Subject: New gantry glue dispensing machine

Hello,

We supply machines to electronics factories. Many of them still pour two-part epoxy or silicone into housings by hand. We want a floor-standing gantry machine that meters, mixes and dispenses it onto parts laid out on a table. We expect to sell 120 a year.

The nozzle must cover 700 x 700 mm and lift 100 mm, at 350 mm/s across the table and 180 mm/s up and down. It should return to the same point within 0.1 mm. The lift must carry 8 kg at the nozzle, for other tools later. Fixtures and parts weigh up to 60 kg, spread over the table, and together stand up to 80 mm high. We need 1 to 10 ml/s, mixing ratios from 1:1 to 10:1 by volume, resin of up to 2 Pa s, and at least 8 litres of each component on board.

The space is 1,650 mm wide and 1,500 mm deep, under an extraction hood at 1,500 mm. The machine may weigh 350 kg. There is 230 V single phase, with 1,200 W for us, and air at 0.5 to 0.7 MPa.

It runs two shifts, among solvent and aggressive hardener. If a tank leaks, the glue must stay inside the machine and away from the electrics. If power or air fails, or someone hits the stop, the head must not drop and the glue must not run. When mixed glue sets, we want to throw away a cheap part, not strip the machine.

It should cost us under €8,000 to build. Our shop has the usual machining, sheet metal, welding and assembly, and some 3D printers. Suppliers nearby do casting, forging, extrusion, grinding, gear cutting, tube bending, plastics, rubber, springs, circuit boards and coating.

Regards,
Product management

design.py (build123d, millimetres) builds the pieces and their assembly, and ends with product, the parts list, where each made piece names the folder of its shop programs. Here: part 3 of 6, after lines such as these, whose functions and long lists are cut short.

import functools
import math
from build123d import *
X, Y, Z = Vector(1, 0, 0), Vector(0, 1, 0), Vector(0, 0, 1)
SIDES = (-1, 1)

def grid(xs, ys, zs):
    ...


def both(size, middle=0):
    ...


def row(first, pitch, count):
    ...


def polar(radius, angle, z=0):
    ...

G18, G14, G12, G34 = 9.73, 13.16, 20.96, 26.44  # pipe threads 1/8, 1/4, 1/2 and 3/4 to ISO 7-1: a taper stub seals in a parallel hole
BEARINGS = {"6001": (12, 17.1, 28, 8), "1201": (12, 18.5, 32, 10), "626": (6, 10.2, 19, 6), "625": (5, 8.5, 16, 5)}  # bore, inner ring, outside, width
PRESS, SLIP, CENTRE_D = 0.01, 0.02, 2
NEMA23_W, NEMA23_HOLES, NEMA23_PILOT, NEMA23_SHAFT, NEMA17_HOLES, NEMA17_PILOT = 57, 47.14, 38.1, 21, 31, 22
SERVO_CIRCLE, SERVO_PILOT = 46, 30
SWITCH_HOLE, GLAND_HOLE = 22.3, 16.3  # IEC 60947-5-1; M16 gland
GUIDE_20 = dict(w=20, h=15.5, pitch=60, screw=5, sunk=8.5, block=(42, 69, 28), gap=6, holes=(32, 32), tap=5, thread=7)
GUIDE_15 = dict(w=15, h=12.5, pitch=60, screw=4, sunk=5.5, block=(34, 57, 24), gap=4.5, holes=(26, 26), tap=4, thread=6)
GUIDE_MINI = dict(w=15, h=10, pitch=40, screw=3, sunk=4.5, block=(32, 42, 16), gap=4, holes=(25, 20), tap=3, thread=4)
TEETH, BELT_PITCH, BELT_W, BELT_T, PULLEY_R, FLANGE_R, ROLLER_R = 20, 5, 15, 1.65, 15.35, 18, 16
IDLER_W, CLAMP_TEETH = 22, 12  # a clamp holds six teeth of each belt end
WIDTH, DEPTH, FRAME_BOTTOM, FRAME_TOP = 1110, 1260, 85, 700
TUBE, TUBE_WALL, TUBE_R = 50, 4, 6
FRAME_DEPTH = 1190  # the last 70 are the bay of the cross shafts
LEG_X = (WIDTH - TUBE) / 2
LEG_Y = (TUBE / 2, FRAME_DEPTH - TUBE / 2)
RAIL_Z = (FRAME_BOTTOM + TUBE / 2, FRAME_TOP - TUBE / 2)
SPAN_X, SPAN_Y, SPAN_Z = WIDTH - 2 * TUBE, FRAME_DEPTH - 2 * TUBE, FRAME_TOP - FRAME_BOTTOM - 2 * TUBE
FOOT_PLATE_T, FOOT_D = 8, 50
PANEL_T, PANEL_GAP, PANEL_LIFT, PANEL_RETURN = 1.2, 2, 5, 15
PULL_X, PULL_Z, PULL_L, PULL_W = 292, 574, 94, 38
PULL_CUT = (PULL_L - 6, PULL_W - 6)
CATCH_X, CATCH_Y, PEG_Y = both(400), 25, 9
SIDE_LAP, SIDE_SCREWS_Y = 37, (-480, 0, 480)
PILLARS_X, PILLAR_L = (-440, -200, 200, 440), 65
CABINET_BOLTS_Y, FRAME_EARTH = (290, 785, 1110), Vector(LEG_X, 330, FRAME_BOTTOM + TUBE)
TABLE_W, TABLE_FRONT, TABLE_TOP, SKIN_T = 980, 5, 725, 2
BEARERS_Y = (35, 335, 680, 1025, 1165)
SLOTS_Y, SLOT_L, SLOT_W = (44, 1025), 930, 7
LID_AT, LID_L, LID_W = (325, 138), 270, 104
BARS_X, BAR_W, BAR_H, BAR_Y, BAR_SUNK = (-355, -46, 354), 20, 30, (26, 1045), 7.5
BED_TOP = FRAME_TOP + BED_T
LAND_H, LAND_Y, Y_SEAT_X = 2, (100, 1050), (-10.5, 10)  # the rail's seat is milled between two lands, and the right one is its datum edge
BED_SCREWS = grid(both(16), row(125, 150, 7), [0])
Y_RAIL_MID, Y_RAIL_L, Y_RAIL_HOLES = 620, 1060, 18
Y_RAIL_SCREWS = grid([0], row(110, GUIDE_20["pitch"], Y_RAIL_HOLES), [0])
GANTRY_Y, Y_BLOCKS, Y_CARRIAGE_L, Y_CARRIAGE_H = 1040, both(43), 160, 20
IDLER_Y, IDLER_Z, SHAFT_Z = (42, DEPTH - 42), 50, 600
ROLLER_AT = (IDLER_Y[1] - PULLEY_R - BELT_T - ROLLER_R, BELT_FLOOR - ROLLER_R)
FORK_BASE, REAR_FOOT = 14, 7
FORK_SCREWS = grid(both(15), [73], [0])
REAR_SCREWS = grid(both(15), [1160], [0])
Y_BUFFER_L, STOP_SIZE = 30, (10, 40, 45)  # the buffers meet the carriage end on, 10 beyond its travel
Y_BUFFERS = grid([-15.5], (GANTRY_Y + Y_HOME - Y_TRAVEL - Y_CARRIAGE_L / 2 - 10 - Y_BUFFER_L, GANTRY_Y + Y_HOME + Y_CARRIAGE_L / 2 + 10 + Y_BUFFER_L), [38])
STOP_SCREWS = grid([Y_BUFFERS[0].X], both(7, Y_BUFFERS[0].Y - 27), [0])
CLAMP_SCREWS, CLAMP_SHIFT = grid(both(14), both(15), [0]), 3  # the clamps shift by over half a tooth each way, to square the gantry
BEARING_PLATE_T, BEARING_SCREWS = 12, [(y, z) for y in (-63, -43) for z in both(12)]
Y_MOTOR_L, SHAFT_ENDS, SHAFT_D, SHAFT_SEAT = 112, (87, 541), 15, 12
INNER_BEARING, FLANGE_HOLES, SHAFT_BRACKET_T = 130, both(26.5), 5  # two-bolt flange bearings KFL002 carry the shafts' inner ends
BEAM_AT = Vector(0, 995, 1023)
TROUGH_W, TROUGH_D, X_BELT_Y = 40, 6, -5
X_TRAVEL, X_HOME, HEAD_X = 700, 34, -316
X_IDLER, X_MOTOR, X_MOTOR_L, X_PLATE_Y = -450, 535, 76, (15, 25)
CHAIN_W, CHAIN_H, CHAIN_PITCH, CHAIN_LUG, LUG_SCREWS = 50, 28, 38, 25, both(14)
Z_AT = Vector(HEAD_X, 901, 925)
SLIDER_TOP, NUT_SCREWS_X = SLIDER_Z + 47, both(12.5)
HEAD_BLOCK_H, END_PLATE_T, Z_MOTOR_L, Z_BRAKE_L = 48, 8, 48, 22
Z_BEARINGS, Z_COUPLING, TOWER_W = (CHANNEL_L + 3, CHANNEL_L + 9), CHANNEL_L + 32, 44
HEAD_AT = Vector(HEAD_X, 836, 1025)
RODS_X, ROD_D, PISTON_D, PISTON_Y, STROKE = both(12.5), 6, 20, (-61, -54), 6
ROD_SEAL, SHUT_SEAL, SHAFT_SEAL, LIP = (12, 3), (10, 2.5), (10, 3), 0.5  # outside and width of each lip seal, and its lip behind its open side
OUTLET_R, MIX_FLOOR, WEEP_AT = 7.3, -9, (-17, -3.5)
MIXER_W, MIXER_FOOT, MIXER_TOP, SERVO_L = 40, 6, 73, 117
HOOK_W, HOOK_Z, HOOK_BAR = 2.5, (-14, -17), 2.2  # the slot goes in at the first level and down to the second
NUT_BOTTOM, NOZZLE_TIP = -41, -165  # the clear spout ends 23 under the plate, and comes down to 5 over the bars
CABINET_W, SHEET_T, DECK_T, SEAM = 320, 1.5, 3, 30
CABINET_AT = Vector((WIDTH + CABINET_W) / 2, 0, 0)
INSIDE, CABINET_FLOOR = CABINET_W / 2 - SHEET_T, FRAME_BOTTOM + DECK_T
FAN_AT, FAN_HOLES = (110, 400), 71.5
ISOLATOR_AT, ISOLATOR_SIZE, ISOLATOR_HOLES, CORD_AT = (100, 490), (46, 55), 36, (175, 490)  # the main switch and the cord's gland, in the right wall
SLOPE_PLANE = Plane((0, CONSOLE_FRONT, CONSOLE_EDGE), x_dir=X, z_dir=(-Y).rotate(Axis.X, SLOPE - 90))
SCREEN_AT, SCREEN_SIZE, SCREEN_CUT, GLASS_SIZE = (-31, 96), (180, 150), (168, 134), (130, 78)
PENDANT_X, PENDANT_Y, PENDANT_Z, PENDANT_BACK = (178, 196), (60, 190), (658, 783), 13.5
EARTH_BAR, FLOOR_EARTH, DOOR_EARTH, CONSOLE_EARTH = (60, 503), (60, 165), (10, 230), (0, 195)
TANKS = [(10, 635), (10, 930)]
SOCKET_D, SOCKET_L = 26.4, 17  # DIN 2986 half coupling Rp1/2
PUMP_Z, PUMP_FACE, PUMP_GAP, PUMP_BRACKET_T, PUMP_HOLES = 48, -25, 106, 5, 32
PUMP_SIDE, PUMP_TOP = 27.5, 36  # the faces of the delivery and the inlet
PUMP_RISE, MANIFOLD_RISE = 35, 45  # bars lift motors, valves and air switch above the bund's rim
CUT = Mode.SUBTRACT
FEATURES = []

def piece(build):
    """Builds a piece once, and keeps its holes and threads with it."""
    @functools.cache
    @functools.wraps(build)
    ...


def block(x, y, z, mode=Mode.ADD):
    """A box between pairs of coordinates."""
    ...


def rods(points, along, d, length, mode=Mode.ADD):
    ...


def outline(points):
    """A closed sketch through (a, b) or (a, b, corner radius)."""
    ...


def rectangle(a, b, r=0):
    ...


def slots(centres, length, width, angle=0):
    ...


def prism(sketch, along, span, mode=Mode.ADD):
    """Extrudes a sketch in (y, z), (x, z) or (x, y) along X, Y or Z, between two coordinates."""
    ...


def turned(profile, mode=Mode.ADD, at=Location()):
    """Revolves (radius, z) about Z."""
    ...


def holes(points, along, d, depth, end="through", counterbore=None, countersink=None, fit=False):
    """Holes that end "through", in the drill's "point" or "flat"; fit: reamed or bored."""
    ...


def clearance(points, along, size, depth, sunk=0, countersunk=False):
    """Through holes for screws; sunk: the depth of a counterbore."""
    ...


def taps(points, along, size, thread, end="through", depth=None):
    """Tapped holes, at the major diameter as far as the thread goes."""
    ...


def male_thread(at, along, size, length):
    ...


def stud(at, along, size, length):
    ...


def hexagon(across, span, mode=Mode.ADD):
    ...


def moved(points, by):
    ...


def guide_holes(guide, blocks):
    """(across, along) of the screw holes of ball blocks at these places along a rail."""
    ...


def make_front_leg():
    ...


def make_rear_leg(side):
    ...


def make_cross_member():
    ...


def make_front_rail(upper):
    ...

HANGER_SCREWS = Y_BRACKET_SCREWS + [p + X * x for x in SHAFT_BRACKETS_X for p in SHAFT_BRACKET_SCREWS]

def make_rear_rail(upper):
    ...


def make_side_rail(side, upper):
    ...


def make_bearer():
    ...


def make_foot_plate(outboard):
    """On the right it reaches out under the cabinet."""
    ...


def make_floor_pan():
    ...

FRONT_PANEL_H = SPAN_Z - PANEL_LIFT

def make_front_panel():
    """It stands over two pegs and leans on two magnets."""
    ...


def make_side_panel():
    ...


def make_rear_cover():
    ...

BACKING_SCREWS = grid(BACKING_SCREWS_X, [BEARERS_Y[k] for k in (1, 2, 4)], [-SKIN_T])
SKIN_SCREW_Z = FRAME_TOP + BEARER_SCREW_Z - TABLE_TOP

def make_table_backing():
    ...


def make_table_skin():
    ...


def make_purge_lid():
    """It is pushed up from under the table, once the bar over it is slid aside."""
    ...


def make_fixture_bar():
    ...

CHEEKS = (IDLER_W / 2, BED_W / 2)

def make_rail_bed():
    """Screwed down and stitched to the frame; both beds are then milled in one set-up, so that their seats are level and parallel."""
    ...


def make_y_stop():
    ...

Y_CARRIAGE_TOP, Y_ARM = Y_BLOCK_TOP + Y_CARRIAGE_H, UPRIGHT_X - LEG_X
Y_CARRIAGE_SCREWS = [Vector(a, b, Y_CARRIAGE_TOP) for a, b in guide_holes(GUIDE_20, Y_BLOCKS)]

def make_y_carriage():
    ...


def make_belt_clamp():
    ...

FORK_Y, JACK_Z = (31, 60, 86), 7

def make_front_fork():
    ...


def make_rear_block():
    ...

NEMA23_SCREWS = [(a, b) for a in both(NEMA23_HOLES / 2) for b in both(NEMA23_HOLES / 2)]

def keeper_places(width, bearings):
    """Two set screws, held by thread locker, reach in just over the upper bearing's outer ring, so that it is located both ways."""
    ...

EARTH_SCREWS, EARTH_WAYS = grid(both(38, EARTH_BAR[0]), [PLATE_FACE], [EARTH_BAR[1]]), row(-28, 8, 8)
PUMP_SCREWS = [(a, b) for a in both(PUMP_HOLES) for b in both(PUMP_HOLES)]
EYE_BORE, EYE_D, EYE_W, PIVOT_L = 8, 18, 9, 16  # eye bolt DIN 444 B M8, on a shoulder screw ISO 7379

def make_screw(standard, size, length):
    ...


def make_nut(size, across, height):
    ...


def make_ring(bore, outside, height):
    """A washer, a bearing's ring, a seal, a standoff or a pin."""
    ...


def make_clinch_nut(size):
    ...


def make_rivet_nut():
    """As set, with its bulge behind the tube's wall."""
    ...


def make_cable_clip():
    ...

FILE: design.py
@piece
def make_ring_nut(size, outside):
    with BuildPart() as part:
        hexagon(outside, (0, 5))
        rods([(0, 0, 0)], Z, 1.1 * outside, 5, Mode.INTERSECT)
        rods([(0, 0, 0)], Z, size, 5, CUT)
        FEATURES.append(dict(at=Vector(), along=Z, tap=size, thread=5, pitch=1.5))
    return part.part


@piece
def make_grommet(hole, bore, wall):
    seat, lip = hole / 2, 0.55 * hole
    with BuildPart() as part:
        turned([(bore / 2, -2), (lip, -2, 0.8), (lip, 0), (seat, 0), (seat, wall), (lip, wall), (lip, wall + 2, 0.8), (bore / 2, wall + 2)])
    return part.part


# ======== Bought parts of the base
@piece
def make_foot():
    with BuildPart() as part:
        turned([(0, 0), (FOOT_D / 2, 0, 1.5), (FOOT_D / 2, 11, 4), (11, 20), (8, 24), (0, 24)])
        hexagon(17, (24, 34))
        stud((0, 0, 34), Z, 16, 86)
    return part.part


@piece
def make_pillar():
    with BuildPart() as part:
        hexagon(8, (0, PILLAR_L))
        stud((0, 0, 0), -Z, 4, 8)
        taps([(0, 0, PILLAR_L)], -Z, 4, 10, "point")
    return part.part


PULL_END = 7


@piece
def make_pull():
    half, (_, inner) = PULL_L / 2 - PULL_END, PULL_CUT
    with BuildPart() as part:
        prism(rectangle(both(PULL_W / 2), (-2, 0), 0.6), X, both(half))
        prism(rectangle(both(inner / 2 - 0.1), (0, 14)), X, both(half))
        prism(outline([(-5, -2), (14.4, -2), (14.4, 12.5, 5), (-14.4, 12.5, 3), (-14.4, 0.5), (-5, 0.5)]), X, both(half), CUT)
    return part.part


@piece
def make_pull_end():
    inner, edge = PULL_L / 2 - PULL_END, PULL_CUT[0] / 2 - 0.1
    with BuildPart() as part:
        prism(rectangle((inner, PULL_L / 2), both(PULL_W / 2), 1), Z, (-2.2, 0))
        prism(outline([(inner, 0), (inner + 1.5, 0), (inner + 1.5, 14), (inner, 14)]), Y, both(PULL_CUT[1] / 2 - 0.1))
        prism(outline([(edge - 1.1, 0), (edge, 0), (edge, PANEL_T), (edge + 0.6, PANEL_T), (edge - 0.2, 10), (edge - 1.1, 10)]), Y, both(PULL_CUT[1] / 2 - 0.1))
    return part.part


@piece
def make_catch():
    with BuildPart() as part:
        prism(outline([(19, 0), (33, 0), (33, 18), (PANEL_T, 18), (PANEL_T, 8), (19, 8)]), X, both(15))
        clearance([(0, CATCH_Y, 0)], Z, 4, 18)
    return part.part


@piece
def make_slot_nut():
    with BuildPart() as part:
        block(both(10), both(5.8), (-7.8, 0))
        taps([(0, 0, 0)], -Z, 5, 7.8)
    return part.part


@piece
def make_pail():
    with BuildPart() as part:
        turned([(0, 0), (110, 0, 6), (128, 290), (134, 290), (134, 300), (126.5, 300), (108, 2, 4), (0, 2)])
    return part.part


# ======== Bought guides and drives
GUIDES = {20: GUIDE_20, 15: GUIDE_15, 0: GUIDE_MINI}


def rail_section(guide, play=0.0):
    half, top = guide["w"] / 2 + play, guide["h"] + play
    side = [(half, 0), (half, top - 5.5), (half - 1.5, top - 4), (half, top - 2.5), (half, top - 0.6), (half - 0.6, top)]
    return outline(side + [(-a, b) for a, b in side[::-1]])


@piece
def make_rail(kind, length, count):
    guide = GUIDES[kind]
    with BuildPart() as part:
        prism(rail_section(guide), Y, both(length / 2))
        clearance(grid([0], row((1 - count) * guide["pitch"] / 2, guide["pitch"], count), [guide["h"]]), -Z, guide["screw"], guide["h"], sunk=guide["sunk"])
    return part.part


@piece
def make_ball_block(kind):
    """With its end wipers, and a grease nipple on the larger sizes."""
    guide = GUIDES[kind]
    width, length, height = guide["block"]
    with BuildPart() as part:
        prism(rectangle(both(width / 2), (guide["gap"], height), 0.8), Y, both(length / 2 - 6))
        prism(rectangle(both(width / 2 - 0.5), (guide["gap"], height - 0.6), 1.5), Y, both(length / 2))
        if kind:
            rods([(0, length / 2, height - 5)], Y, 4.5, 5)
        prism(rail_section(guide, 0.04), Y, both(length / 2), CUT)
        taps([(a, b, height) for a, b in guide_holes(guide, [0])], -Z, guide["tap"], guide["thread"], "flat", guide["tap"] + 2)
    return part.part


@piece
def make_buffer(length):
    with BuildPart() as part:
        turned([(0, 0), (7.5, 0), (7.5, length, 1.5), (0, length)])
        stud((0, 0, 0), -Z, 4, 10)
    return part.part


@piece
def make_sensor():
    """It senses upward, near its +y end; the lead leaves at the other."""
    with BuildPart() as part:
        block(both(4), both(12.5), (0, 5.5))
        clearance([(0, 0, 5.5)], -Z, 3, 5.5, sunk=3)
    return part.part


def toothed_wheel():
    turned([(0, -10), (FLANGE_R, -10), (FLANGE_R, -9), (PULLEY_R, -8.3), (PULLEY_R, 8.3), (FLANGE_R, 9), (FLANGE_R, 10), (0, 10)])
    rods([polar(PULLEY_R - 0.55, a, -8.3) for a in range(0, 360, 360 // TEETH)], Z, 3.2, 16.6, CUT)


HUB_SCREW = 14


@piece
def make_pulley(bore):
    with BuildPart() as part:
        toothed_wheel()
        rods([(0, 0, 10)], Z, 24, 8)
        holes([(0, 0, -10)], Z, bore, 28, countersink=bore + 1)
        taps([(0, 12, HUB_SCREW)], -Y, 4, 12 - bore / 2 + 0.6)
    return part.part


@piece
def make_idler():
    with BuildPart() as part:
        toothed_wheel()
        holes([(0, 0, -10)], Z, 12.1, 20)
    return part.part


@piece
def make_roller():
    with BuildPart() as part:
        turned([(6.05, -10), (ROLLER_R, -10, 0.5), (ROLLER_R, 10, 0.5), (6.05, 10)])
    return part.part


@piece
def make_idler_sleeve():
    with BuildPart() as part:
        turned([(3.05, -IDLER_W / 2), (6, -IDLER_W / 2), (6, IDLER_W / 2), (3.05, IDLER_W / 2)])
    return part.part


@piece
def make_y_belt():  # an open length whose ends meet in the clamp, drawn as a loop without teeth
    def loop(grow):
        r, low = PULLEY_R + grow, SHAFT_Z - BED_TOP
        with BuildSketch() as sketch:
            with Locations((DEPTH / 2, IDLER_Z)):
                SlotCenterToCenter(IDLER_Y[1] - IDLER_Y[0], 2 * r)
            with Locations((IDLER_Y[1], (IDLER_Z + low) / 2)):
                SlotCenterToCenter(IDLER_Z - low, 2 * r, rotation=90)
            fillet(sketch.vertices().sort_by_distance((IDLER_Y[1] - r, IDLER_Z - r, 0))[0], ROLLER_R + BELT_T - grow)
        return sketch.sketch
    with BuildPart() as part:
        prism(loop(BELT_T), X, both(BELT_W / 2))
        prism(loop(0), X, both(BELT_W / 2), CUT)
    return part.part


@piece
def make_x_belt():  # an open length whose ends meet in the clamp, drawn as a loop without teeth
    with BuildPart() as part:
        for r, mode in ((PULLEY_R + BELT_T, Mode.ADD), (PULLEY_R, CUT)):
            prism(slots([((X_IDLER + X_MOTOR) / 2, 0)], X_MOTOR - X_IDLER + 2 * r, 2 * r), Y, both(BELT_W / 2, X_BELT_Y), mode)
    return part.part


def motor_frame(size, span, corner):
    a, b = size / 2, size / 2 - corner
    prism(outline([(a, -b), (a, b), (b, a), (-b, a), (-a, b), (-a, -b), (-b, -a), (b, -a)]), Z, span)


def motor_socket(size, z):
    block((-size / 2 - 8, -size / 2), both(7), both(6, z))
    block((-size / 2 - 8, -size / 2 - 3), both(5.5), both(4.5, z), CUT)


@piece
def make_nema23(length):
    with BuildPart() as part:
        prism(rectangle(both(NEMA23_W / 2), both(NEMA23_W / 2), 4), Z, (-6, 0))
        motor_frame(NEMA23_W, (-length, -6), 13)
        rods([(0, 0, 0)], Z, NEMA23_PILOT, 1.6)
        motor_socket(NEMA23_W, 14 - length)
        holes([(0, 0, 1.6)], -Z, 8.1, length + 1.6)
        taps([(a, b, 0) for a, b in NEMA23_SCREWS], -Z, 4, 6)
    return part.part


@piece
def make_motor_shaft(d, inside, out, rear=0):
    """With a flat on each end that stands out."""
    with BuildPart() as part:
        turned([(0, -inside - rear), (d / 2, -inside - rear), (d / 2, out - 0.5), (d / 2 - 0.5, out), (0, out)])
        block(both(d), (d / 2 - 0.5, d), (max(out - 22, 4), out), CUT)
        if rear:
            block(both(d), (d / 2 - 0.5, d), (-inside - rear, -inside - 4), CUT)
    return part.part


@piece
def make_nema17(near, far):
    """The motor from its face, or the brake behind it; four long screws pass through both."""
    with BuildPart() as part:
        motor_frame(42, (-far, -near), 3)
        if not near:
            rods([(0, 0, 0)], Z, NEMA17_PILOT, 2)
        motor_socket(42, 8 - far)
        holes([(0, 0, 2)], -Z, 5.1, Z_MOTOR_L + Z_BRAKE_L - 2)
        clearance(grid(both(NEMA17_HOLES / 2), both(NEMA17_HOLES / 2), [-near]), -Z, 3, far - near)
    return part.part


@piece
def make_brake_lid():
    top = Z_MOTOR_L + Z_BRAKE_L
    with BuildPart() as part:
        motor_frame(42, (-top, 6 - top), 1.5)
        clearance(grid(both(NEMA17_HOLES / 2), both(NEMA17_HOLES / 2), [-top]), Z, 3, 6, sunk=3)
    return part.part


@piece
def make_servo(near, far):
    """The motor from its face, or the encoder behind it."""
    with BuildPart() as part:
        motor_frame(MIXER_W, (-far, -near), 2)
        rods([polar(SERVO_CIRCLE / 2 + 1, a, -5) for a in (45, 135, 225, 315)], -Z, 10.5, SERVO_L, CUT)
        if not near:
            rods([(0, 0, 0)], Z, SERVO_PILOT, 2.5)
            clearance([polar(SERVO_CIRCLE / 2, a) for a in (135, 315)], -Z, 4, 5)
        motor_socket(MIXER_W, 14 - far)
        holes([(0, 0, 2.5)], -Z, 8.1, SERVO_L - 5)
    return part.part


@piece
def make_coupling(kind, d, length, bores, size, apart, nose=0):
    """A beam, disc or Oldham coupling; the motor's shaft comes from -z."""
    with BuildPart() as part:
        turned([(0, -length / 2), (d / 2, -length / 2, 0.5), (d / 2, length / 2, 0.5), (0, length / 2)])
        if nose:
            rods([(0, 0, length / 2)], Z, bores[1] + 3, nose)
        for z in {"beam": both(1.2), "disc": both(2), "Oldham": both(5)}[kind]:
            turned([(d / 2 - 1.5, z - 0.3), (d, z - 0.3), (d, z + 0.3), (d / 2 - 1.5, z + 0.3)], CUT)
        for side, bore in zip(SIDES, bores):
            rods([(0, 0, 0)], side * Z, bore, length, CUT)
            taps([(0, d / 2, side * apart)], -Y, size, (d - bore) / 2 + 0.6)
    return part.part


FLANGE_FOOT, INSERT_D, INSERT_SCREW = 6.5, 24, 16.5

@piece
def make_flange_bearing():  # its insert swivels in it by 2 degrees; the ball seat is left off
    with BuildPart() as part:
        prism(outline([(-41, 0, 7), (0, -26, 20), (41, 0, 7), (0, 26, 20)]), Z, (0, FLANGE_FOOT))
        turned([(0, 0), (19, 0), (19, 13, 2), (0, 13)])
        holes([(0, 0, 0)], Z, INSERT_D + 0.1, 13)
        holes(grid(FLANGE_HOLES, [0], [0]), Z, 7, FLANGE_FOOT)
    return part.part


@piece
def make_bearing_insert():
    with BuildPart() as part:
        rods([(0, 0, 1)], Z, INSERT_D, 19)
        holes([(0, 0, 1)], Z, SHAFT_D + SLIP, 19, countersink=SHAFT_D + 0.8)
        taps([(0, INSERT_D / 2, INSERT_SCREW)], -Y, 4, (INSERT_D - SHAFT_D) / 2 + 0.6)
    return part.part


@piece
def make_ball_screw():  # its ball track is left off
    top = Z_COUPLING - 0.5
    with BuildPart() as part:
        turned([(0, -5), (2.1, -5), (2.5, -4.6), (2.5, 0), (4, 0), (4, Z_BEARINGS[0]), (3, Z_BEARINGS[0]), (3, top - 11), (2.5, top - 11), (2.5, top - 0.4), (2.1, top), (0, top)])
        block(both(3), (2, 3), (top - 9, top), CUT)
        male_thread((0, 0, top - 11), -Z, 6, 5.5)
    return part.part


@piece
def make_ball_nut():
    with BuildPart() as part:
        rods([(0, 0, 0)], Z, 31, 4)
        block(both(16), both(10), (0, 4), Mode.INTERSECT)
        rods([(0, 0, 0)], -Z, 18, 20)
        holes([(0, 0, 4)], -Z, 8.1, 24)
        clearance(grid(NUT_SCREWS_X, [0], [0]), Z, 3, 4)
    return part.part


@piece
def make_lock_nut():
    with BuildPart() as part:
        rods([(0, 0, 0)], Z, 9.5, 1)
        hexagon(11, (1, 5))
        taps([(0, 0, 0)], Z, 6, 5)
    return part.part


@piece
def make_chain(radius, lower, upper, lug_side, moving):
    """A cable chain whose runs go toward +x from the middle of its bend. What lies in the tray is its fixed part,
    and the bend with the upper run its moving part: the links don't roll one by one."""
    count = [max(round(length / CHAIN_PITCH), 1) for length in (lower, math.pi * radius, upper)]
    pivots = [Vector(lower * (1 - k / count[0]), -radius) for k in range(count[0])]
    pivots += [polar(radius, 270 - 180 * k / count[1]) for k in range(count[1])]
    pivots += [Vector(upper * k / count[2], radius) for k in range(count[2] + 1)]
    links = [(Location((a + b) / 2, (0, 0, math.degrees(math.atan2((b - a).Y, (b - a).X)))), (b - a).length) for a, b in zip(pivots, pivots[1:])]
    half, tray = CHAIN_H / 2, CHAIN_H / 2 - radius
    with BuildPart() as part:
        for layer in (0, 1):
            with BuildSketch(mode=Mode.PRIVATE) as plates:
                for at, length in links[layer::2]:
                    with Locations(at):
                        SlotCenterToCenter(length, CHAIN_H)
            for side in SIDES:
                prism(plates.sketch, Y, (side * (CHAIN_W / 2 - 2 * layer), side * (CHAIN_W / 2 - 2 * layer - 2)))
        with BuildSketch(mode=Mode.PRIVATE) as bars:
            for at, length in links:
                with Locations(at), GridLocations(1, CHAIN_H - 3.5, 1, 2):
                    Rectangle(18, 2.5)
        prism(bars.sketch, Y, both(CHAIN_W / 2 - 1))
        for end, z, inward in ((lower, -radius - half, 1), (upper, radius + lug_side * half, -lug_side)):
            block((end - 6, end + CHAIN_LUG), both(CHAIN_W / 2 - 1), (z, z + 3 * inward))
            clearance(grid([end + CHAIN_LUG / 2], LUG_SCREWS, [z]), inward * Z, 4, 3)
        split(bisect_by=Plane.XY.offset(tray + 0.3 * moving), keep=Keep.TOP if moving else Keep.BOTTOM)
    return part.solids().sort_by(SortBy.VOLUME)[-1]


# ======== Bought parts of the head
@piece
def make_inlet_elbow():
    with BuildPart() as part:
        stud((0, 0, 0), -Z, G18, 5)
        hexagon(13, (0, 8))
        prism(rectangle(both(6.5), both(6.5), 2), Z, (8, 23))
        for y, d, length in ((6, 10, 12), (18, 15, 12), (30, 10.5, 20)):
            rods([(0, y, 16)], Y, d, length)
        rods([(0, 0, -5)], Z, 5.5, 24, CUT)
        rods([(0, -2, 16)], Y, 5.2, 52, CUT)
    return part.part


@piece
def make_lip_seal(outside, width, grip):
    """A cup on z = 0, round a rod of 6, grip larger than its bore. The pressure and a spring in its hollow press lip and rim on; the spring is left off."""
    r, rim, lip = ROD_D / 2, (outside + grip) / 2, width - LIP
    with BuildPart() as part:
        turned([(r + 0.15, 0), (rim, 0), (rim, width), (rim - 0.5, width), (rim - 0.5, 1), (r + 0.6, 1), (r + 0.6, width), (r + 0.2, width), (r - 0.02, lip + 0.15), (r - 0.02, lip - 0.15), (r + 0.15, 1)])
    return part.part


@piece
def make_plug():
    with BuildPart() as part:
        stud((0, 0, 0), -Z, 4, 6)
        hexagon(2, (-2, 0), CUT)
    return part.part


@piece
def make_air_fitting():
    with BuildPart() as part:
        stud((0, 0, 0), -Z, 5, 3.5)
        hexagon(8, (0, 3))
        turned([(0, 3), (5.5, 3, 2), (5.5, 15, 3), (0, 15)])
        holes([(0, 0, -3.5)], Z, 2.5, 18.5)
    return part.part


@piece
def make_flush_cock():
    with BuildPart() as part:
        stud((0, 0, 0), -Z, 5, 4.5)
        hexagon(12, (0, 22))
        rods([(0, 0, 22)], Z, 5, 14)
        rods([(0, 0, 14)], Y, 9, 18)
    return part.part


@piece
def make_flush_knob():
    with BuildPart() as part:
        turned([(0, 36), (2.5, 36), (2.5, 26), (5, 26), (7, 32), (7, 47, 2), (0, 47)])
    return part.part


@piece
def make_mixing_tube():
    top = MIX_FLOOR
    with BuildPart() as part:
        turned([(8.8, top), (11, top), (11, top - 2), (9.5, top - 2), (9.5, -24), (5.5, -29.5), (5.5, -116), (2.3, NOZZLE_TIP), (1.5, NOZZLE_TIP), (4.5, -116), (4.5, -29), (8.8, -23.5)])
    return part.part


ROTOR_BAR = HOOK_Z[1] - (HOOK_W - HOOK_BAR) / 2


@piece
def make_mixing_rotor():
    """Twelve stages of blades, pitched one way and the other in turn; the stirrup at its top hangs in the shaft's hook."""
    stirrup = [(3.2, -24), (3.2, ROTOR_BAR + 2), (4.8, ROTOR_BAR + 2), (4.8, -25), (1.5, -29)]
    with BuildPart() as part:
        prism(outline(stirrup + [(-y, z) for y, z in stirrup[::-1]]), X, both(2))
        rods([(0, -4, ROTOR_BAR)], Y, HOOK_BAR, 8)
        turned([(0, -26), (1.4, -26), (1.4, -114), (0, -117)])
        for k, z in enumerate(row(-35, -6.8, 12)):
            with Locations(Pos(0, 0, z) * Rot(0, 0, 45 * k) * Rot(35 if k % 2 else -35, 0, 0)):
                Box(7, 1.4, 6)
    return part.part


# ======== Bought parts of the cabinet
@piece
def make_hinge_pin():
    with BuildPart() as part:
        turned([(0, 0), (3, 0), (3, 4), (5, 4), (5, 8.5, 0.5), (0, 8.5)])
        stud((0, 0, 0), -Z, 5, 9.5)
        hexagon(3, (6, 8.5), CUT)
    return part.part


SCREEN_DEPTH, SCREEN_CLAMPS = 32, both(70)


@piece
def make_screen():
    with BuildPart() as part:
        prism(rectangle(both(SCREEN_SIZE[0] / 2), both(SCREEN_SIZE[1] / 2), 3), Z, (0, 5))
        chamfer(part.faces().sort_by(Axis.Z)[-1].edges(), 2)
        prism(rectangle(both(76), both(58), 3), Z, (4.3, 5), CUT)
        block(both(GLASS_SIZE[0] / 2), both(GLASS_SIZE[1] / 2), (2.5, 5), CUT)
        block(both(SCREEN_CUT[0] / 2 - 0.5), both(SCREEN_CUT[1] / 2 - 0.5), (-SCREEN_DEPTH, 0))
        block(both(15), both(7), (-SCREEN_DEPTH - 6, -SCREEN_DEPTH))
        taps(grid(SCREEN_CLAMPS, [0], [-SCREEN_DEPTH]), Z, 4, 8, "point")
    return part.part


@piece
def make_screen_glass():
    with BuildPart() as part:
        block(both(GLASS_SIZE[0] / 2), both(GLASS_SIZE[1] / 2), (2.5, 3.8))
    return part.part


@piece
def make_screen_clamp():
    edge = SCREEN_CUT[0] / 2 + 1
    with BuildPart() as part:
        prism(outline([(62, -SCREEN_DEPTH), (edge, -SCREEN_DEPTH), (edge, -SHEET_T), (edge + 4, -SHEET_T), (edge + 4, -SCREEN_DEPTH - 3), (62, -SCREEN_DEPTH - 3)]), Y, both(12))
        clearance([(SCREEN_CLAMPS[1], 0, -SCREEN_DEPTH)], -Z, 4, 3)
    return part.part


SWITCH_DEPTH, LEGEND_T = 45, 0.8


def switch_barrel():
    stud((0, 0, 0), -Z, 22, 14)
    rods([(0, 0, -14)], -Z, 20, SWITCH_DEPTH - 14)


@piece
def make_switch_body():
    with BuildPart() as part:
        turned([(0, 0), (14.8, 0), (14.8, 10, 2), (11.5, 10), (11.5, 5), (0, 5)])
        switch_barrel()
    return part.part


@piece
def make_switch_head(kind):
    with BuildPart() as part:
        if kind == "stop":
            turned([(0, 5), (11, 5), (11, 13), (18, 16), (18, 23, 3), (0, 25)])
        else:
            turned([(0, 5), (11, 5), (11, 11, 1), (0, 11)])
        if kind == "selector":
            prism(slots([(0, 0)], 22, 7, 60), Z, (11, 22))
    return part.part


@piece
def make_legend_plate():
    with BuildPart() as part:
        rods([(0, 0, 0)], Z, 28, LEGEND_T)
        prism(rectangle(both(13), (8, 29), 1.5), Z, (0, LEGEND_T))
        holes([(0, 0, 0)], Z, SWITCH_HOLE, LEGEND_T)
    return part.part


@piece
def make_buzzer():
    with BuildPart() as part:
        prism(rectangle(both(17), both(28), 4), Z, (0, 10))
        fillet(part.faces().sort_by(Axis.Z)[-1].edges(), 2)
        switch_barrel()
    return part.part


@piece
def make_pendant():
    (left, right), (front, back), (low, top) = PENDANT_X, PENDANT_Y, PENDANT_Z
    with BuildPart() as part:
        prism(outline([(front, low, 6), (back, low, 6), (back, top, 14), (front, top, 8)]), X, PENDANT_X)
        fillet(part.edges().filter_by(Axis.X, reverse=True), 3)
        block((right - 1, right), (front + 15, back - 15), (top - 45, top - 12), CUT)
        rods(grid([right], row(front + 25, 20, 5), (top - 56, top - 69)), X, 9, 1)
    return part.part


@piece
def make_pendant_back():
    """The hand grip; it fills the holder behind the pendant."""
    (face, _), (front, back), (low, top) = PENDANT_X, PENDANT_Y, PENDANT_Z
    with BuildPart() as part:
        prism(rectangle((front + 10, back - 10), (low, top - 12), 6), X, (face - PENDANT_BACK, face))
        fillet(part.faces().sort_by(Axis.X)[0].edges(), 3)
    return part.part


@piece
def make_isolator():
    side, depth = ISOLATOR_SIZE
    with BuildPart() as part:
        prism(rectangle(both(side / 2), both(side / 2), 3), Z, (-depth, 0))
        rods([(0, 0, 0)], Z, 6, 12)
        taps(grid(both(ISOLATOR_HOLES / 2), both(ISOLATOR_HOLES / 2), [0]), -Z, 4, 10, "point")
    return part.part


HANDLE_T = 4


@piece
def make_isolator_handle():
    with BuildPart() as part:
        prism(rectangle(both(24), both(24), 3), Z, (0, HANDLE_T))
        turned([(0, HANDLE_T), (19, HANDLE_T), (19, 14, 2), (0, 14)])
        prism(slots([(0, 0)], 36, 10, 90), Z, (14, 30))
        holes([(-5, 8, 22)], X, 7, 10)  # for a padlock
        holes([(0, 0, 0)], Z, 6.2, 12, "flat")
        clearance(grid(both(ISOLATOR_HOLES / 2), both(ISOLATOR_HOLES / 2), [0]), Z, 4, HANDLE_T)
    return part.part


@piece
def make_din_rail(length):  # EN 60715, 35 x 7.5
    side = [(0, 13.5), (-6.5, 13.5), (-6.5, 17.5), (-7.5, 17.5), (-7.5, 12.5), (-1, 12.5)]
    with BuildPart() as part:
        prism(outline(side + [(y, -z) for y, z in side[::-1]]), X, both(length / 2))
        clearance(grid(both(length / 2 - 12), [0], [0]), -Y, 4, 1)
    return part.part


@piece
def make_din_device(width, height, depth, ways):
    """It clips on EN 60715 rail, and has a row of terminals on each shoulder."""
    top, front = height / 2, -7.5 - depth
    side = [(-7.5, 17.5), (-6.5, 17.5), (-6.5, 16.9), (-3.5, 17.6), (-3.5, 19.5), (-7.5, 19.5), (-7.5, top), (front + 10, top), (front + 10, top - 13), (front, top - 13)]
    with BuildPart() as part:
        prism(outline(side + [(y, -z) for y, z in side[::-1]]), X, both(width / 2))
        rods(grid(row((1 - ways) * width / ways / 2, width / ways, ways), [front + 10], both(top - 6.5)), Y, 4.5, 4, CUT)
    return part.part


@piece
def make_driver(width, height, depth):
    """With its foot, cooling ribs and two plug terminals."""
    with BuildPart() as part:
        block(both(width / 2), (-depth, 0), both(height / 2))
        block(both(width / 2), (-3, 0), both(height / 2 + 13))
        for y in row(-14, -9, 5):
            block((width / 2 - 5, width / 2), (y, y + 4), both(height / 2), CUT)
        for z in both(height / 4):
            block(both(5), (-depth - 8, -depth), both(height / 6, z))
        clearance(grid([0], [0], both(height / 2 + 7)), -Y, 4, 3)
    return part.part


@piece
def make_fan():
    with BuildPart() as part:
        prism(rectangle(both(40), both(40), 4), Z, (0, 25))
        holes([(0, 0, 0)], Z, 76, 25)
        rods([(0, 0, 0)], Z, 32, 23)
        for angle in (45, 135):
            with Locations(Pos(0, 0, 1.5) * Rot(0, 0, angle)):
                Box(80, 4, 3)
        for angle in range(0, 360, 72):
            with Locations(Rot(0, 0, angle) * Pos(25, 0, 14) * Rot(40, 0, 0)):
                Box(22, 17, 1.5)
        taps(grid(both(FAN_HOLES / 2), both(FAN_HOLES / 2), [0]), Z, 4, 25)
    return part.part


@piece
def make_earth_bar():
    with BuildPart() as part:
        block(both(44), (-9, 0), both(4))
        clearance(grid([p.X - EARTH_BAR[0] for p in EARTH_SCREWS], [0], [0]), -Y, 4, 9)
        holes(grid(EARTH_WAYS, [-4.5], [4]), -Z, 4, 8)
    return part.part


@piece
def make_regulator(main):
    """Air comes in at -x and leaves through the wall; the main one also passes it on at +x, to the tanks' one."""
    with BuildPart() as part:
        prism(rectangle(both(25), both(22), 4), Z, (0, 50))
        rods([(0, 22, 25)], Y, 32, 45)
        rods([(0, -22, 25)], -Y, 40, 75)
        rods([(0, 0, 50)], Z, 40, 14)
        rods([(0, 0, 0)], -Z, 13, 14)
        rods([(-25, 0, 25)], -X, 13, 16)
        if main:
            rods([(25, 0, 25)], X, 13, 16)
        else:
            taps([(0, 0, -14)], Z, G18, 8, "flat")
        taps(grid(both(15), [14], [0]), Z, 4, 9, "point")
    return part.part


@piece
def make_y_fitting():
    with BuildPart() as part:
        stud((0, 0, 0), -Z, G18, 7)
        hexagon(14, (0, 6))
        prism(slots([(0, 0)], 26, 14, 90), Z, (6, 34))
        holes(grid([0], both(6), [34]), -Z, 8, 16, "flat")
    return part.part


MANIFOLD_VALVES, MANIFOLD_PORTS = row(-24, 24, 3), grid((15, -12), [50], [10])  # supply and common exhaust
AIR_SWITCH_AT, AIR_SWITCH_L = Vector(15, -50, 10), 45


@piece
def make_manifold():
    with BuildPart() as part:
        block(both(25), both(50), (0, 20))
        for y in MANIFOLD_VALVES:
            block((-25, 5), both(9, y), (20, 50))
            block((5, 25), both(11, y), (20, 62))
            rods([(-12, y, 50)], Z, 10, 14)
        rods(MANIFOLD_PORTS, Y, 13, 14)
        taps([AIR_SWITCH_AT], Y, G18, 8, "flat")
        clearance(grid([0], both(44), [0]), Z, 5, 20)
    return part.part


@piece
def make_air_switch():
    with BuildPart() as part:
        stud((0, 0, 0), -Z, G18, 7)
        hexagon(14, (0, 7))
        turned([(0, 7), (8.5, 7), (8.5, AIR_SWITCH_L - 8, 1), (5, AIR_SWITCH_L - 8), (5, AIR_SWITCH_L), (0, AIR_SWITCH_L)])
    return part.part


POT_H = 215


@piece
def make_solvent_pot():
    with BuildPart() as part:
        turned([(0, 0), (79, 0), (79, 3), (60, 3), (60, POT_H - 14), (65, POT_H - 14), (65, POT_H), (0, POT_H)])
        turned([(0, 3), (58.5, 3), (58.5, POT_H - 8), (0, POT_H - 8)], CUT)
        rods(grid(both(30), [0], [POT_H]), Z, 12, 18)
        holes(grid(both(30), [0], [POT_H - 8]), Z, 4, 26)
        clearance(grid([0], both(72), [0]), Z, 5, 3)
    return part.part


def pump_flange():
    prism(rectangle(both(40), both(40), 5), Z, (-8, 0))
    rods([(0, 0, 0)], Z, 40, 3)
    clearance([(a, b, 0) for a, b in PUMP_SCREWS], -Z, 5, 8)


@piece
def make_pump():
    """Front plate, gear plate and back plate, with the inlet on top."""
    with BuildPart() as part:
        pump_flange()
        for span, half in (((-15, -8), 28), ((-35, -15), 27.5), ((-47, -35), 28)):
            prism(rectangle(both(half), both(half + 8), 10), Z, span)
        rods(grid(both(19), both(26), [-47]), -Z, 10, 3)
        holes([(0, 0, 3)], -Z, 12.1, 43)
        taps([(0, PUMP_TOP, PUMP_FACE)], -Y, G12, 14, "flat")
        for side in SIDES:  # both open into the delivery
            taps([(side * PUMP_SIDE, 0, PUMP_FACE)], -side * X, G14, 11, "flat")
    return part.part


BYPASS_L, BYPASS_RETURN, TEE_L, TEE_RETURN = 56, Vector(0, 26, 28), 70, Vector(0, 24, 32)  # the ends of their hose tails


@piece
def make_bypass_valve():
    """The glue passes straight through; above its setting a sprung ball lets it out sideways."""
    at = Vector(0, 0, BYPASS_RETURN.Z)
    with BuildPart() as part:
        stud((0, 0, 0), -Z, G14, 10)
        hexagon(19, (0, 16))
        prism(rectangle(both(11), both(11), 2), Z, (16, 40))
        rods([(0, 0, 40)], Z, 11, BYPASS_L - 40)
        rods([at], Y, 8, BYPASS_RETURN.Y)
        rods([at], X, 18, 42)  # the spring's cap
        holes([(0, 0, -10)], Z, 8, BYPASS_L + 10)
        holes([BYPASS_RETURN], -Y, 6, BYPASS_RETURN.Y - 8, "flat")
    return part.part


@piece
def make_suction_tee():
    with BuildPart() as part:
        stud((0, 0, 0), -Z, G12, 12)
        hexagon(24, (0, 9))
        turned([(0, 9), (11, 9), (11, 44), (9.5, 46), (9.5, TEE_L), (0, TEE_L)])
        rods([TEE_RETURN], -Y, 8, TEE_RETURN.Y)
        holes([(0, 0, -12)], Z, 14, TEE_L + 12)
        holes([TEE_RETURN], -Y, 6, TEE_RETURN.Y)
    return part.part


GEARMOTOR_L = 127


@piece
def make_gearmotor():
    with BuildPart() as part:
        pump_flange()
        rods([(0, 0, -8)], -Z, 56, 43)
        motor_frame(NEMA23_W, (-GEARMOTOR_L, -51), 9)
        motor_socket(NEMA23_W, 14 - GEARMOTOR_L)
        holes([(0, 0, 3)], -Z, 12.1, 43)
    return part.part


@piece
def make_transmitter():
    with BuildPart() as part:
        stud((0, 0, 0), -Z, G14, 10)
        hexagon(19, (0, 9))
        turned([(0, 9), (10, 9), (10, 42, 1), (6, 42), (6, 52), (0, 52)])
    return part.part


# ======== Bought parts of the tanks
@piece
def make_swing_bolt():  # DIN 444, M8
    with BuildPart() as part:
        rods([(0, -EYE_W / 2, 0)], Y, EYE_D, EYE_W)
        rods([(0, 0, 0)], Z, 8, 28)
        stud((0, 0, 28), Z, 8, 22)
        holes([(0, -EYE_W / 2, 0)], Y, EYE_BORE, EYE_W, countersink=EYE_BORE + 1)
    return part.part


@piece
def make_pivot_screw():  # ISO 7379; its shoulder tightens on z = 0
    with BuildPart() as part:
        turned([(0, 0), (EYE_BORE / 2 - SLIP, 0), (EYE_BORE / 2 - SLIP, PIVOT_L), (6.5, PIVOT_L), (6.5, PIVOT_L + 5.5, 0.5), (0, PIVOT_L + 5.5)])
        stud((0, 0, 0), -Z, 6, 11)
        hexagon(4, (PIVOT_L + 2.2, PIVOT_L + 5.5), CUT)
    return part.part


@piece
def make_eye_nut():  # DIN 582, M8
    with BuildPart() as part:
        turned([(0, 0), (10, 0), (10, 4), (7.5, 11), (0, 11)])
        with Locations(Pos(0, 0, 22) * Rot(90, 0, 0)):
            Torus(12.5, 3.4)
        taps([(0, 0, 0)], Z, 8, 13)
    return part.part


@piece
def make_ball_valve(size, body, height, stub):
    """A male thread below z = 0, a female one at the other end, and the stem toward +x."""
    with BuildPart() as part:
        stud((0, 0, 0), -Z, size, stub)
        hexagon(size + 4, (0, 0.16 * height))
        turned([(0, 0.16 * height), (0.44 * body, 0.16 * height), (0.44 * body, 0.34 * height), (body / 2, 0.38 * height), (body / 2, 0.84 * height, 2), (0, 0.84 * height)])
        hexagon(0.82 * body, (0.84 * height, height))
        stem, z = body / 2 + 14, 0.66 * height
        rods([(0, 0, z)], X, 0.4 * body, stem)
        block((stem, stem + 3), both(0.1 * body), both(0.1 * body, z))  # the lever's square
        rods([(stem + 3, 0, z)], X, 0.36 * body, 4)  # its nut
        holes([(0, 0, -stub)], Z, size - 6.5, height + stub)
        taps([(0, 0, height)], -Z, size, 16, depth=16)
    return part.part


@piece
def make_valve_lever(body, height, shut):
    """It lies across the bore when shut, and along it when open."""
    stem, z = body / 2 + 14, 0.66 * height
    side = outline([(stem, -9), (stem + 3, -9), (stem + 3, 10), (stem + 9, 22), (stem + 9, 2.1 * body), (stem + 4, 2.1 * body), (stem + 4, 22), (stem, 12)])
    with BuildPart() as part:
        if shut:
            prism(side, Z, both(0.2 * body, z))
        else:
            prism(Pos(0, z) * side, Y, both(0.2 * body))
        block((stem, stem + 3), both(0.1 * body), both(0.1 * body, z), CUT)
    return part.part


@piece
def make_y_filter():
    with BuildPart() as part:
        stud((0, 0, 0), -Z, G12, 12)
        hexagon(27, (0, 10))
        turned([(0, 10), (13, 10), (13, 62), (9.5, 66), (9.5, 88), (0, 88)])
        rods([(0, 0, 24)], (X + Z).normalized(), 23, 48)
        holes([(0, 0, -12)], Z, 13, 100)
    return part.part


@piece
def make_socket():
    with BuildPart() as part:
        rods([(0, 0, 0)], Z, SOCKET_D, SOCKET_L)
        taps([(0, 0, 0)], Z, G12, SOCKET_L)
    return part.part


@piece
def make_level_switch():
    with BuildPart() as part:
        hexagon(25, (-9, 0))
        stud((0, 0, 0), Z, G12, 13)
        rods([(0, 0, 13)], Z, 8, SOCKET_L + 267)
        rods(grid([0], [0], (SOCKET_L + 30, SOCKET_L + 245)), Z, 18, 25)
    return part.part


@piece
def make_relief_valve():
    with BuildPart() as part:
        stud((0, 0, 0), -Z, G14, 9)
        hexagon(15, (0, 8))
        turned([(0, 8), (7, 8), (7, 28), (5.5, 28), (5.5, 30), (7, 30), (7, 36, 1), (0, 36)])
        rods([(0, 0, 15)], X, 10, 20)
    return part.part


LID_FITTING_H = 30


@piece
def make_lid_fitting():
    with BuildPart() as part:
        stud((0, 0, 0), -Z, G14, 9)
        hexagon(15, (0, 9))
        turned([(0, 9), (7, 9), (7, LID_FITTING_H, 1.5), (0, LID_FITTING_H)])
        holes([(0, 0, -9)], Z, 6, LID_FITTING_H + 9)
    return part.part


@piece
def make_gauge():
    with BuildPart() as part:
        stud((0, 0, 0), -Z, G14, 9)
        hexagon(14, (0, 12))
        rods([(0, 9, 26)], -Y, 32, 18)
        rods([(0, -9, 26)], Y, 28, 1.5, CUT)
    return part.part


# ======== Where each copy stands
def frame(at, z, y=None):
    """A place whose z, and y if it matters, point these ways."""
    return Location(Plane(at, z_dir=z) if y is None else Plane(at, x_dir=y.cross(z), z_dir=z))


def stand(points, z=Z, y=None, on=Location()):
    return [on * frame(Vector(p), z, y) for p in points]


def driven(points, along, on=Location()):
    """Places of screws whose heads bear at these points, and whose shanks point along."""
    return stand(points, -along, on=on)


def each(places, inner):
    return [outer * at for outer in places for at in inner]


HALF_TURN = Rot(0, 0, 180)
TABLE, BEAM, Z_UNIT, HEAD, CABINET = Pos(0, 0, TABLE_TOP), Pos(BEAM_AT), Pos(Z_AT), Pos(HEAD_AT), Pos(CABINET_AT)
BEDS = [Pos(side * LEG_X, 0, BED_TOP) for side in SIDES]
Y_CARRIAGES = [BEDS[0] * Pos(0, GANTRY_Y, 0) * HALF_TURN, BEDS[1] * Pos(0, GANTRY_Y, 0)]
X_CARRIAGE = BEAM * Pos(HEAD_X, 0, 0)
ON_DECK = [CABINET * Pos(*tank, FRAME_TOP) for tank in TANKS]
ON_FLOOR = [CABINET * Pos(*tank, CABINET_FLOOR) for tank in TANKS]
ON_BARS = each(ON_FLOOR, [Pos(0, 0, PUMP_RISE)])
CONSOLE = CABINET * Location(SLOPE_PLANE)

DARK, PALE, BLACK, BRIGHT = "#414c5a paint", "#dcdcd8 paint", "#1c1e22 paint", "aluminium"
FRAME_STEEL = dict(material="mild steel S235", finish=DARK)
SHEET_STEEL = dict(material="steel DC01", finish=PALE)
BLACK_STEEL = dict(material="steel DC01", finish=BLACK)
ZINC_STEEL = dict(material="mild steel S235", finish="zinc steel")
STAINLESS = dict(material="stainless steel 304", finish="stainless steel")
ALUMINIUM = dict(material="aluminium 6061-T6", finish=BRIGHT)
BLACK_ALUMINIUM = dict(material="aluminium 6061-T6", finish="#1c1e22 anodised")
PROFILE = dict(material="aluminium 6063-T6", finish=BRIGHT)

PIECES, SHAPES, PLACES, BODY = {}, {}, {}, {}


def enter(name, shape, places, body, entry):
    """shape: a piece's function and its sizes; body: one for all copies, or one for each."""
    PIECES[name], SHAPES[name], PLACES[name] = entry, shape if isinstance(shape, tuple) else (shape,), list(places)
    for k, place in enumerate(places):
        BODY[f"{name}-{k + 1}"] = body if isinstance(body, str) else body[k]


def made(name, shape, stock, places, body="frame"):
    enter(name, shape, places, body, dict(folder=name.lower().replace(" ", "_"), **stock))


def bought(name, shape, sold_as, material, finish, grams, places, body="frame"):
    enter(name, shape, places, body, dict(bought=sold_as, material=material, finish=finish, **({"grams": grams} if grams else {})))


def standard(name, shape, sold_as, places, body="frame"):
    enter(name, shape, places, body, dict(bought=sold_as))


def screws(name, norm, size, length, places, body="frame"):
    standard(name, (make_screw, norm, size, length), f"{norm} M{size}x{length}", places, body)


def set_screws(name, size, length, shafts, body):
    """shafts: (a place on the axis whose y points at the flat, the shaft's diameter)."""
    screws(name, "ISO4026", size, length, [at * frame((0, d / 2 - 0.5 + length, 0), Y) for at, d in shafts], body)


def bearings(name, kind, places, fixed, turning):
    bore, ring, outside, width = BEARINGS[kind]
    standard(f"{name} outer ring", (make_ring, ring + 0.1, outside, width), f"BEARING {kind}", places, fixed)
    standard(f"{name} inner ring", (make_ring, bore, ring, width), f"BEARING {kind}", places, turning)


def dowels(name, d, length, places, body):
    standard(name, (make_ring, 0, d, length), f"ISO2338 {d}x{length}", places, body)


def lip_seal(name, size, places, grip=0.04):
    bought(name, (make_lip_seal, *size, grip), f"spring-energised PTFE lip seal {ROD_D} x {size[0]} x {size[1]}, 4 MPa", "PTFE", "white plastic", 0, places, "head")


def clinch_nuts(name, size, places, body="frame"):
    standard(name, (make_clinch_nut, size), f"CLINCH M{size}", places, body)


def keepers(name, length, on, width, seats, body):
    screws(name, "ISO4026", 3, length, [on * frame(at, -inward) for at, inward in keeper_places(width, seats)], body)


# Set screws, and all screws on the axes, are set with thread locker; pipe threads and plugs are sealed with PTFE tape.
CAP, BUTTON, SUNK = "ISO4762", "ISO7380", "ISO10642"

# ---- Frame and panels
MID_Z, MID_Y = (FRAME_TOP + FRAME_BOTTOM) / 2, FRAME_DEPTH / 2
made("Front leg", make_front_leg, FRAME_STEEL, [Pos(x, LEG_Y[0], MID_Z) for x in both(LEG_X)])
for side, word in zip(SIDES, ("Left", "Right")):
    made(f"{word} rear leg", (make_rear_leg, side), FRAME_STEEL, [Pos(side * LEG_X, LEG_Y[1], MID_Z)])
for upper, level in enumerate(("lower", "upper")):
    made(f"Front {level} rail", (make_front_rail, upper), FRAME_STEEL, [Pos(0, LEG_Y[0], RAIL_Z[upper])])
    made(f"Rear {level} rail", (make_rear_rail, upper), FRAME_STEEL, [Pos(0, LEG_Y[1], RAIL_Z[upper])])
    for side, word in zip(SIDES, ("Left", "Right")):
        made(f"{word} {level} rail", (make_side_rail, side, upper), FRAME_STEEL, [Pos(side * LEG_X, MID_Y, RAIL_Z[upper])])
made("Cross member", make_cross_member, FRAME_STEEL, [Pos(0, y, RAIL_Z[1]) for y in BEARERS_Y[1:4]])
made("Bearer", make_bearer, FRAME_STEEL, [Pos(0, y, FRAME_TOP) for y in BEARERS_Y])
made("Foot plate", (make_foot_plate, 0), FRAME_STEEL, [Pos(-LEG_X, y, FRAME_BOTTOM) * HALF_TURN for y in LEG_Y])
made("Foot shelf", (make_foot_plate, 30), FRAME_STEEL, [Pos(LEG_X, y, FRAME_BOTTOM) for y in LEG_Y])
made("Floor pan", make_floor_pan, dict(SHEET_STEEL, finish=DARK), [Pos(0, MID_Y, FRAME_BOTTOM + TUBE_R)])
FEET = [Pos(p) for p in grid(both(LEG_X), LEG_Y, [0])]
bought("Foot", make_foot, "levelling foot M16, pad 50", "steel", "#54482c paint", 300, FEET)
standard("Foot nut", (make_nut, 16, 24, 14.8), "ISO4032 M16", each(FEET, [Pos(0, 0, FRAME_BOTTOM - FOOT_PLATE_T - 14.8)]))
FRONT_PANEL = frame((0, 0, FRAME_BOTTOM + TUBE + FRONT_PANEL_H / 2), Y, -Z)
made("Front panel", make_front_panel, SHEET_STEEL, [FRONT_PANEL])
screws("Panel peg", CAP, 4, 6, driven(grid(CATCH_X, [PEG_Y], [FRAME_BOTTOM + TUBE]), -Z))
made("Side panel", make_side_panel, SHEET_STEEL, [frame((-WIDTH / 2, MID_Y, MID_Z), -X, Z)])
screws("Side panel screw", BUTTON, 4, 6, driven(grid([-WIDTH / 2 - PANEL_T], [MID_Y + y for y in SIDE_SCREWS_Y], RAIL_Z), X))
bought("Rivet nut", make_rivet_nut, "rivet nut M6, small countersunk head", "steel", "zinc steel", 0,
       [at for side in SIDES for at in stand([(side * SPAN_X / 2, IDLER_Y[1] + y, SHAFT_Z + z) for y, z in BEARING_SCREWS], -side * X)]
       + stand(HANGER_SCREWS, -Z) + [at for z in RAIL_Z for at in stand(grid([WIDTH / 2], CABINET_BOLTS_Y, [z]), X)])
PIECES["Rivet nut"]["set"] = True
CLIPS = grid([440], BEARERS_Y[1:4], [FRAME_TOP - TUBE]) + [Vector(-160, LEG_Y[1], FRAME_TOP - TUBE)]  # for the Y motor's cable
bought("Cable clip", make_cable_clip, "self-adhesive cable clip 11", "PA6", "black plastic", 0, stand(CLIPS, -Z, Y))
PILLARS = stand(grid(PILLARS_X, [FRAME_DEPTH], RAIL_Z), Y)
bought("Cover pillar", make_pillar, "hexagon spacer M4 x 65, male and female", "steel", "zinc steel", 0, PILLARS)
made("Rear cover", make_rear_cover, SHEET_STEEL, [frame((0, FRAME_DEPTH + PILLAR_L + PANEL_T, MID_Z), -Y, Z)])
screws("Rear cover screw", BUTTON, 4, 8, each(PILLARS, [Pos(0, 0, PILLAR_L + PANEL_T)]))
bought("Purge pail", make_pail, "pail 12 l", "HDPE", "white plastic", 0, [Pos(LID_AT[0], LID_AT[1] + 55, FRAME_BOTTOM + TUBE_R + SHEET_T)])

# ---- Table
made("Table backing", make_table_backing, ALUMINIUM, [TABLE])
screws("Backing screw", SUNK, 5, 20, driven(BACKING_SCREWS, -Z, TABLE))
made("Table skin", make_table_skin, STAINLESS, [TABLE])
screws("Skin screw", BUTTON, 4, 10, [at for side in SIDES for at in driven(grid([side * TABLE_W / 2], BEARERS_Y, [SKIN_SCREW_Z]), -side * X, TABLE)])
made("Purge lid", make_purge_lid, STAINLESS, [TABLE * Pos(*LID_AT, 0)])
made("Fixture bar", make_fixture_bar, PROFILE, [TABLE * Pos(x, 0, 0) for x in BARS_X])
bought("Slot nut", make_slot_nut, "slot nut M5, 20 x 11.6 x 7.8", "steel", "zinc steel", 0, [TABLE * Pos(p) for p in grid(BARS_X, SLOTS_Y, [-SKIN_T])])
screws("Bar screw", CAP, 5, 30, driven(grid(BARS_X, SLOTS_Y, [BAR_H - BAR_SUNK]), -Z, TABLE))

# ---- Y axis
GUIDE_NAMES = {20: "profile guide EGH20CA", 15: "profile guide EGH15CA", 0: "miniature guide MGN15C"}
made("Rail bed", make_rail_bed, FRAME_STEEL, BEDS)
screws("Bed screw", BUTTON, 4, 12, each(BEDS, driven(moved(BED_SCREWS, Z * LAND_H), -Z)))
bought("Y rail", (make_rail, 20, Y_RAIL_L, Y_RAIL_HOLES), GUIDE_NAMES[20], "steel", "steel", 2200, each(BEDS, [Pos(0, Y_RAIL_MID, 0)]))

screws("Y rail screw", CAP, 5, 12, each(BEDS, driven(moved(Y_RAIL_SCREWS, Z * (GUIDE_20["h"] - GUIDE_20["sunk"])), -Z)))
bought("Y block", (make_ball_block, 20), GUIDE_NAMES[20], "steel", "steel", 240, each(BEDS, [Pos(0, GANTRY_Y + Y_BLOCKS[0], 0) * HALF_TURN, Pos(0, GANTRY_Y + Y_BLOCKS[1], 0)]), "gantry")
made("Y carriage", make_y_carriage, ALUMINIUM, Y_CARRIAGES, "gantry")
screws("Y carriage screw", CAP, 5, 20, each(Y_CARRIAGES, driven(moved(Y_CARRIAGE_SCREWS, -Z * 5.5), -Z)), "gantry")
made("Belt clamp", make_belt_clamp, ALUMINIUM, Y_CARRIAGES, "gantry")
screws("Clamp screw", CAP, 4, 12, each(Y_CARRIAGES, driven(moved(CLAMP_SCREWS, Z * (Y_CARRIAGE_TOP + 5)), -Z)), "gantry")
made("Y stop", make_y_stop, BLACK_ALUMINIUM, BEDS)
screws("Y stop screw", CAP, 4, 50, each(BEDS, driven(moved(STOP_SCREWS, Z * STOP_SIZE[2]), -Z)))
bought("Y buffer", (make_buffer, Y_BUFFER_L), f"rubber buffer 15 x {Y_BUFFER_L}, M4", "rubber", "black rubber", 9, each(BEDS, [frame(at, -side * Y) for side, at in zip(SIDES, Y_BUFFERS)]))
made("Front fork", make_front_fork, ALUMINIUM, BEDS)
standard("Fork washer", (make_ring, 5.3, 10, 1), "ISO7089 M5", each(BEDS, stand(moved(FORK_SCREWS, Z * FORK_BASE))))
screws("Fork screw", CAP, 5, 20, each(BEDS, driven(moved(FORK_SCREWS, Z * (FORK_BASE + 1)), -Z)))
screws("Jack screw", CAP, 5, 70, each(BEDS, driven([(0, Y_RAIL_MID - Y_RAIL_L / 2 - 70, JACK_Z)], Y)))
made("Rear block", make_rear_block, ALUMINIUM, BEDS)
screws("Rear block screw", CAP, 5, 12, each(BEDS, driven(moved(REAR_SCREWS, Z * REAR_FOOT), -Z)))
Y_IDLERS = each(BEDS, stand(grid([0], IDLER_Y, [IDLER_Z]), X))
Y_ROLLERS = each(BEDS, stand([(0, *ROLLER_AT)], X))
X_IDLER_AT = BEAM * frame((X_IDLER, X_BELT_Y, 0), -Y)
IDLER_BODIES = ["left front idler", "left rear idler", "right front idler", "right rear idler", "X idler"]
ROLLER_BODIES = ["left roller", "right roller"]
IDLER, ROLLER = "idler pulley HTD 5M, 20 teeth, with two sealed ball bearings", "plain idler 32, with two sealed ball bearings"
bought("Idler", make_idler, IDLER, "aluminium", BRIGHT, 40, Y_IDLERS + [X_IDLER_AT], IDLER_BODIES)
bought("Idler sleeve", make_idler_sleeve, IDLER, "steel", "steel", 12, Y_IDLERS + [X_IDLER_AT], ["frame"] * 4 + ["gantry"])
bought("Roller", make_roller, ROLLER, "aluminium", BRIGHT, 40, Y_ROLLERS, ROLLER_BODIES)
bought("Roller sleeve", make_idler_sleeve, ROLLER, "steel", "steel", 12, Y_ROLLERS)
screws("Idler screw", CAP, 6, 35, each(Y_IDLERS + Y_ROLLERS, [Pos(0, 0, CHEEKS[1] - 6.5)]))
SHAFT_LINE = Pos(0, IDLER_Y[1], SHAFT_Z)
OUTWARD = [SHAFT_LINE * frame((0, 0, 0), side * X, Y) for side in SIDES]
LEG_FACE, Y_COUPLING = LEG_X - TUBE / 2, SHAFT_ENDS[0] - 5
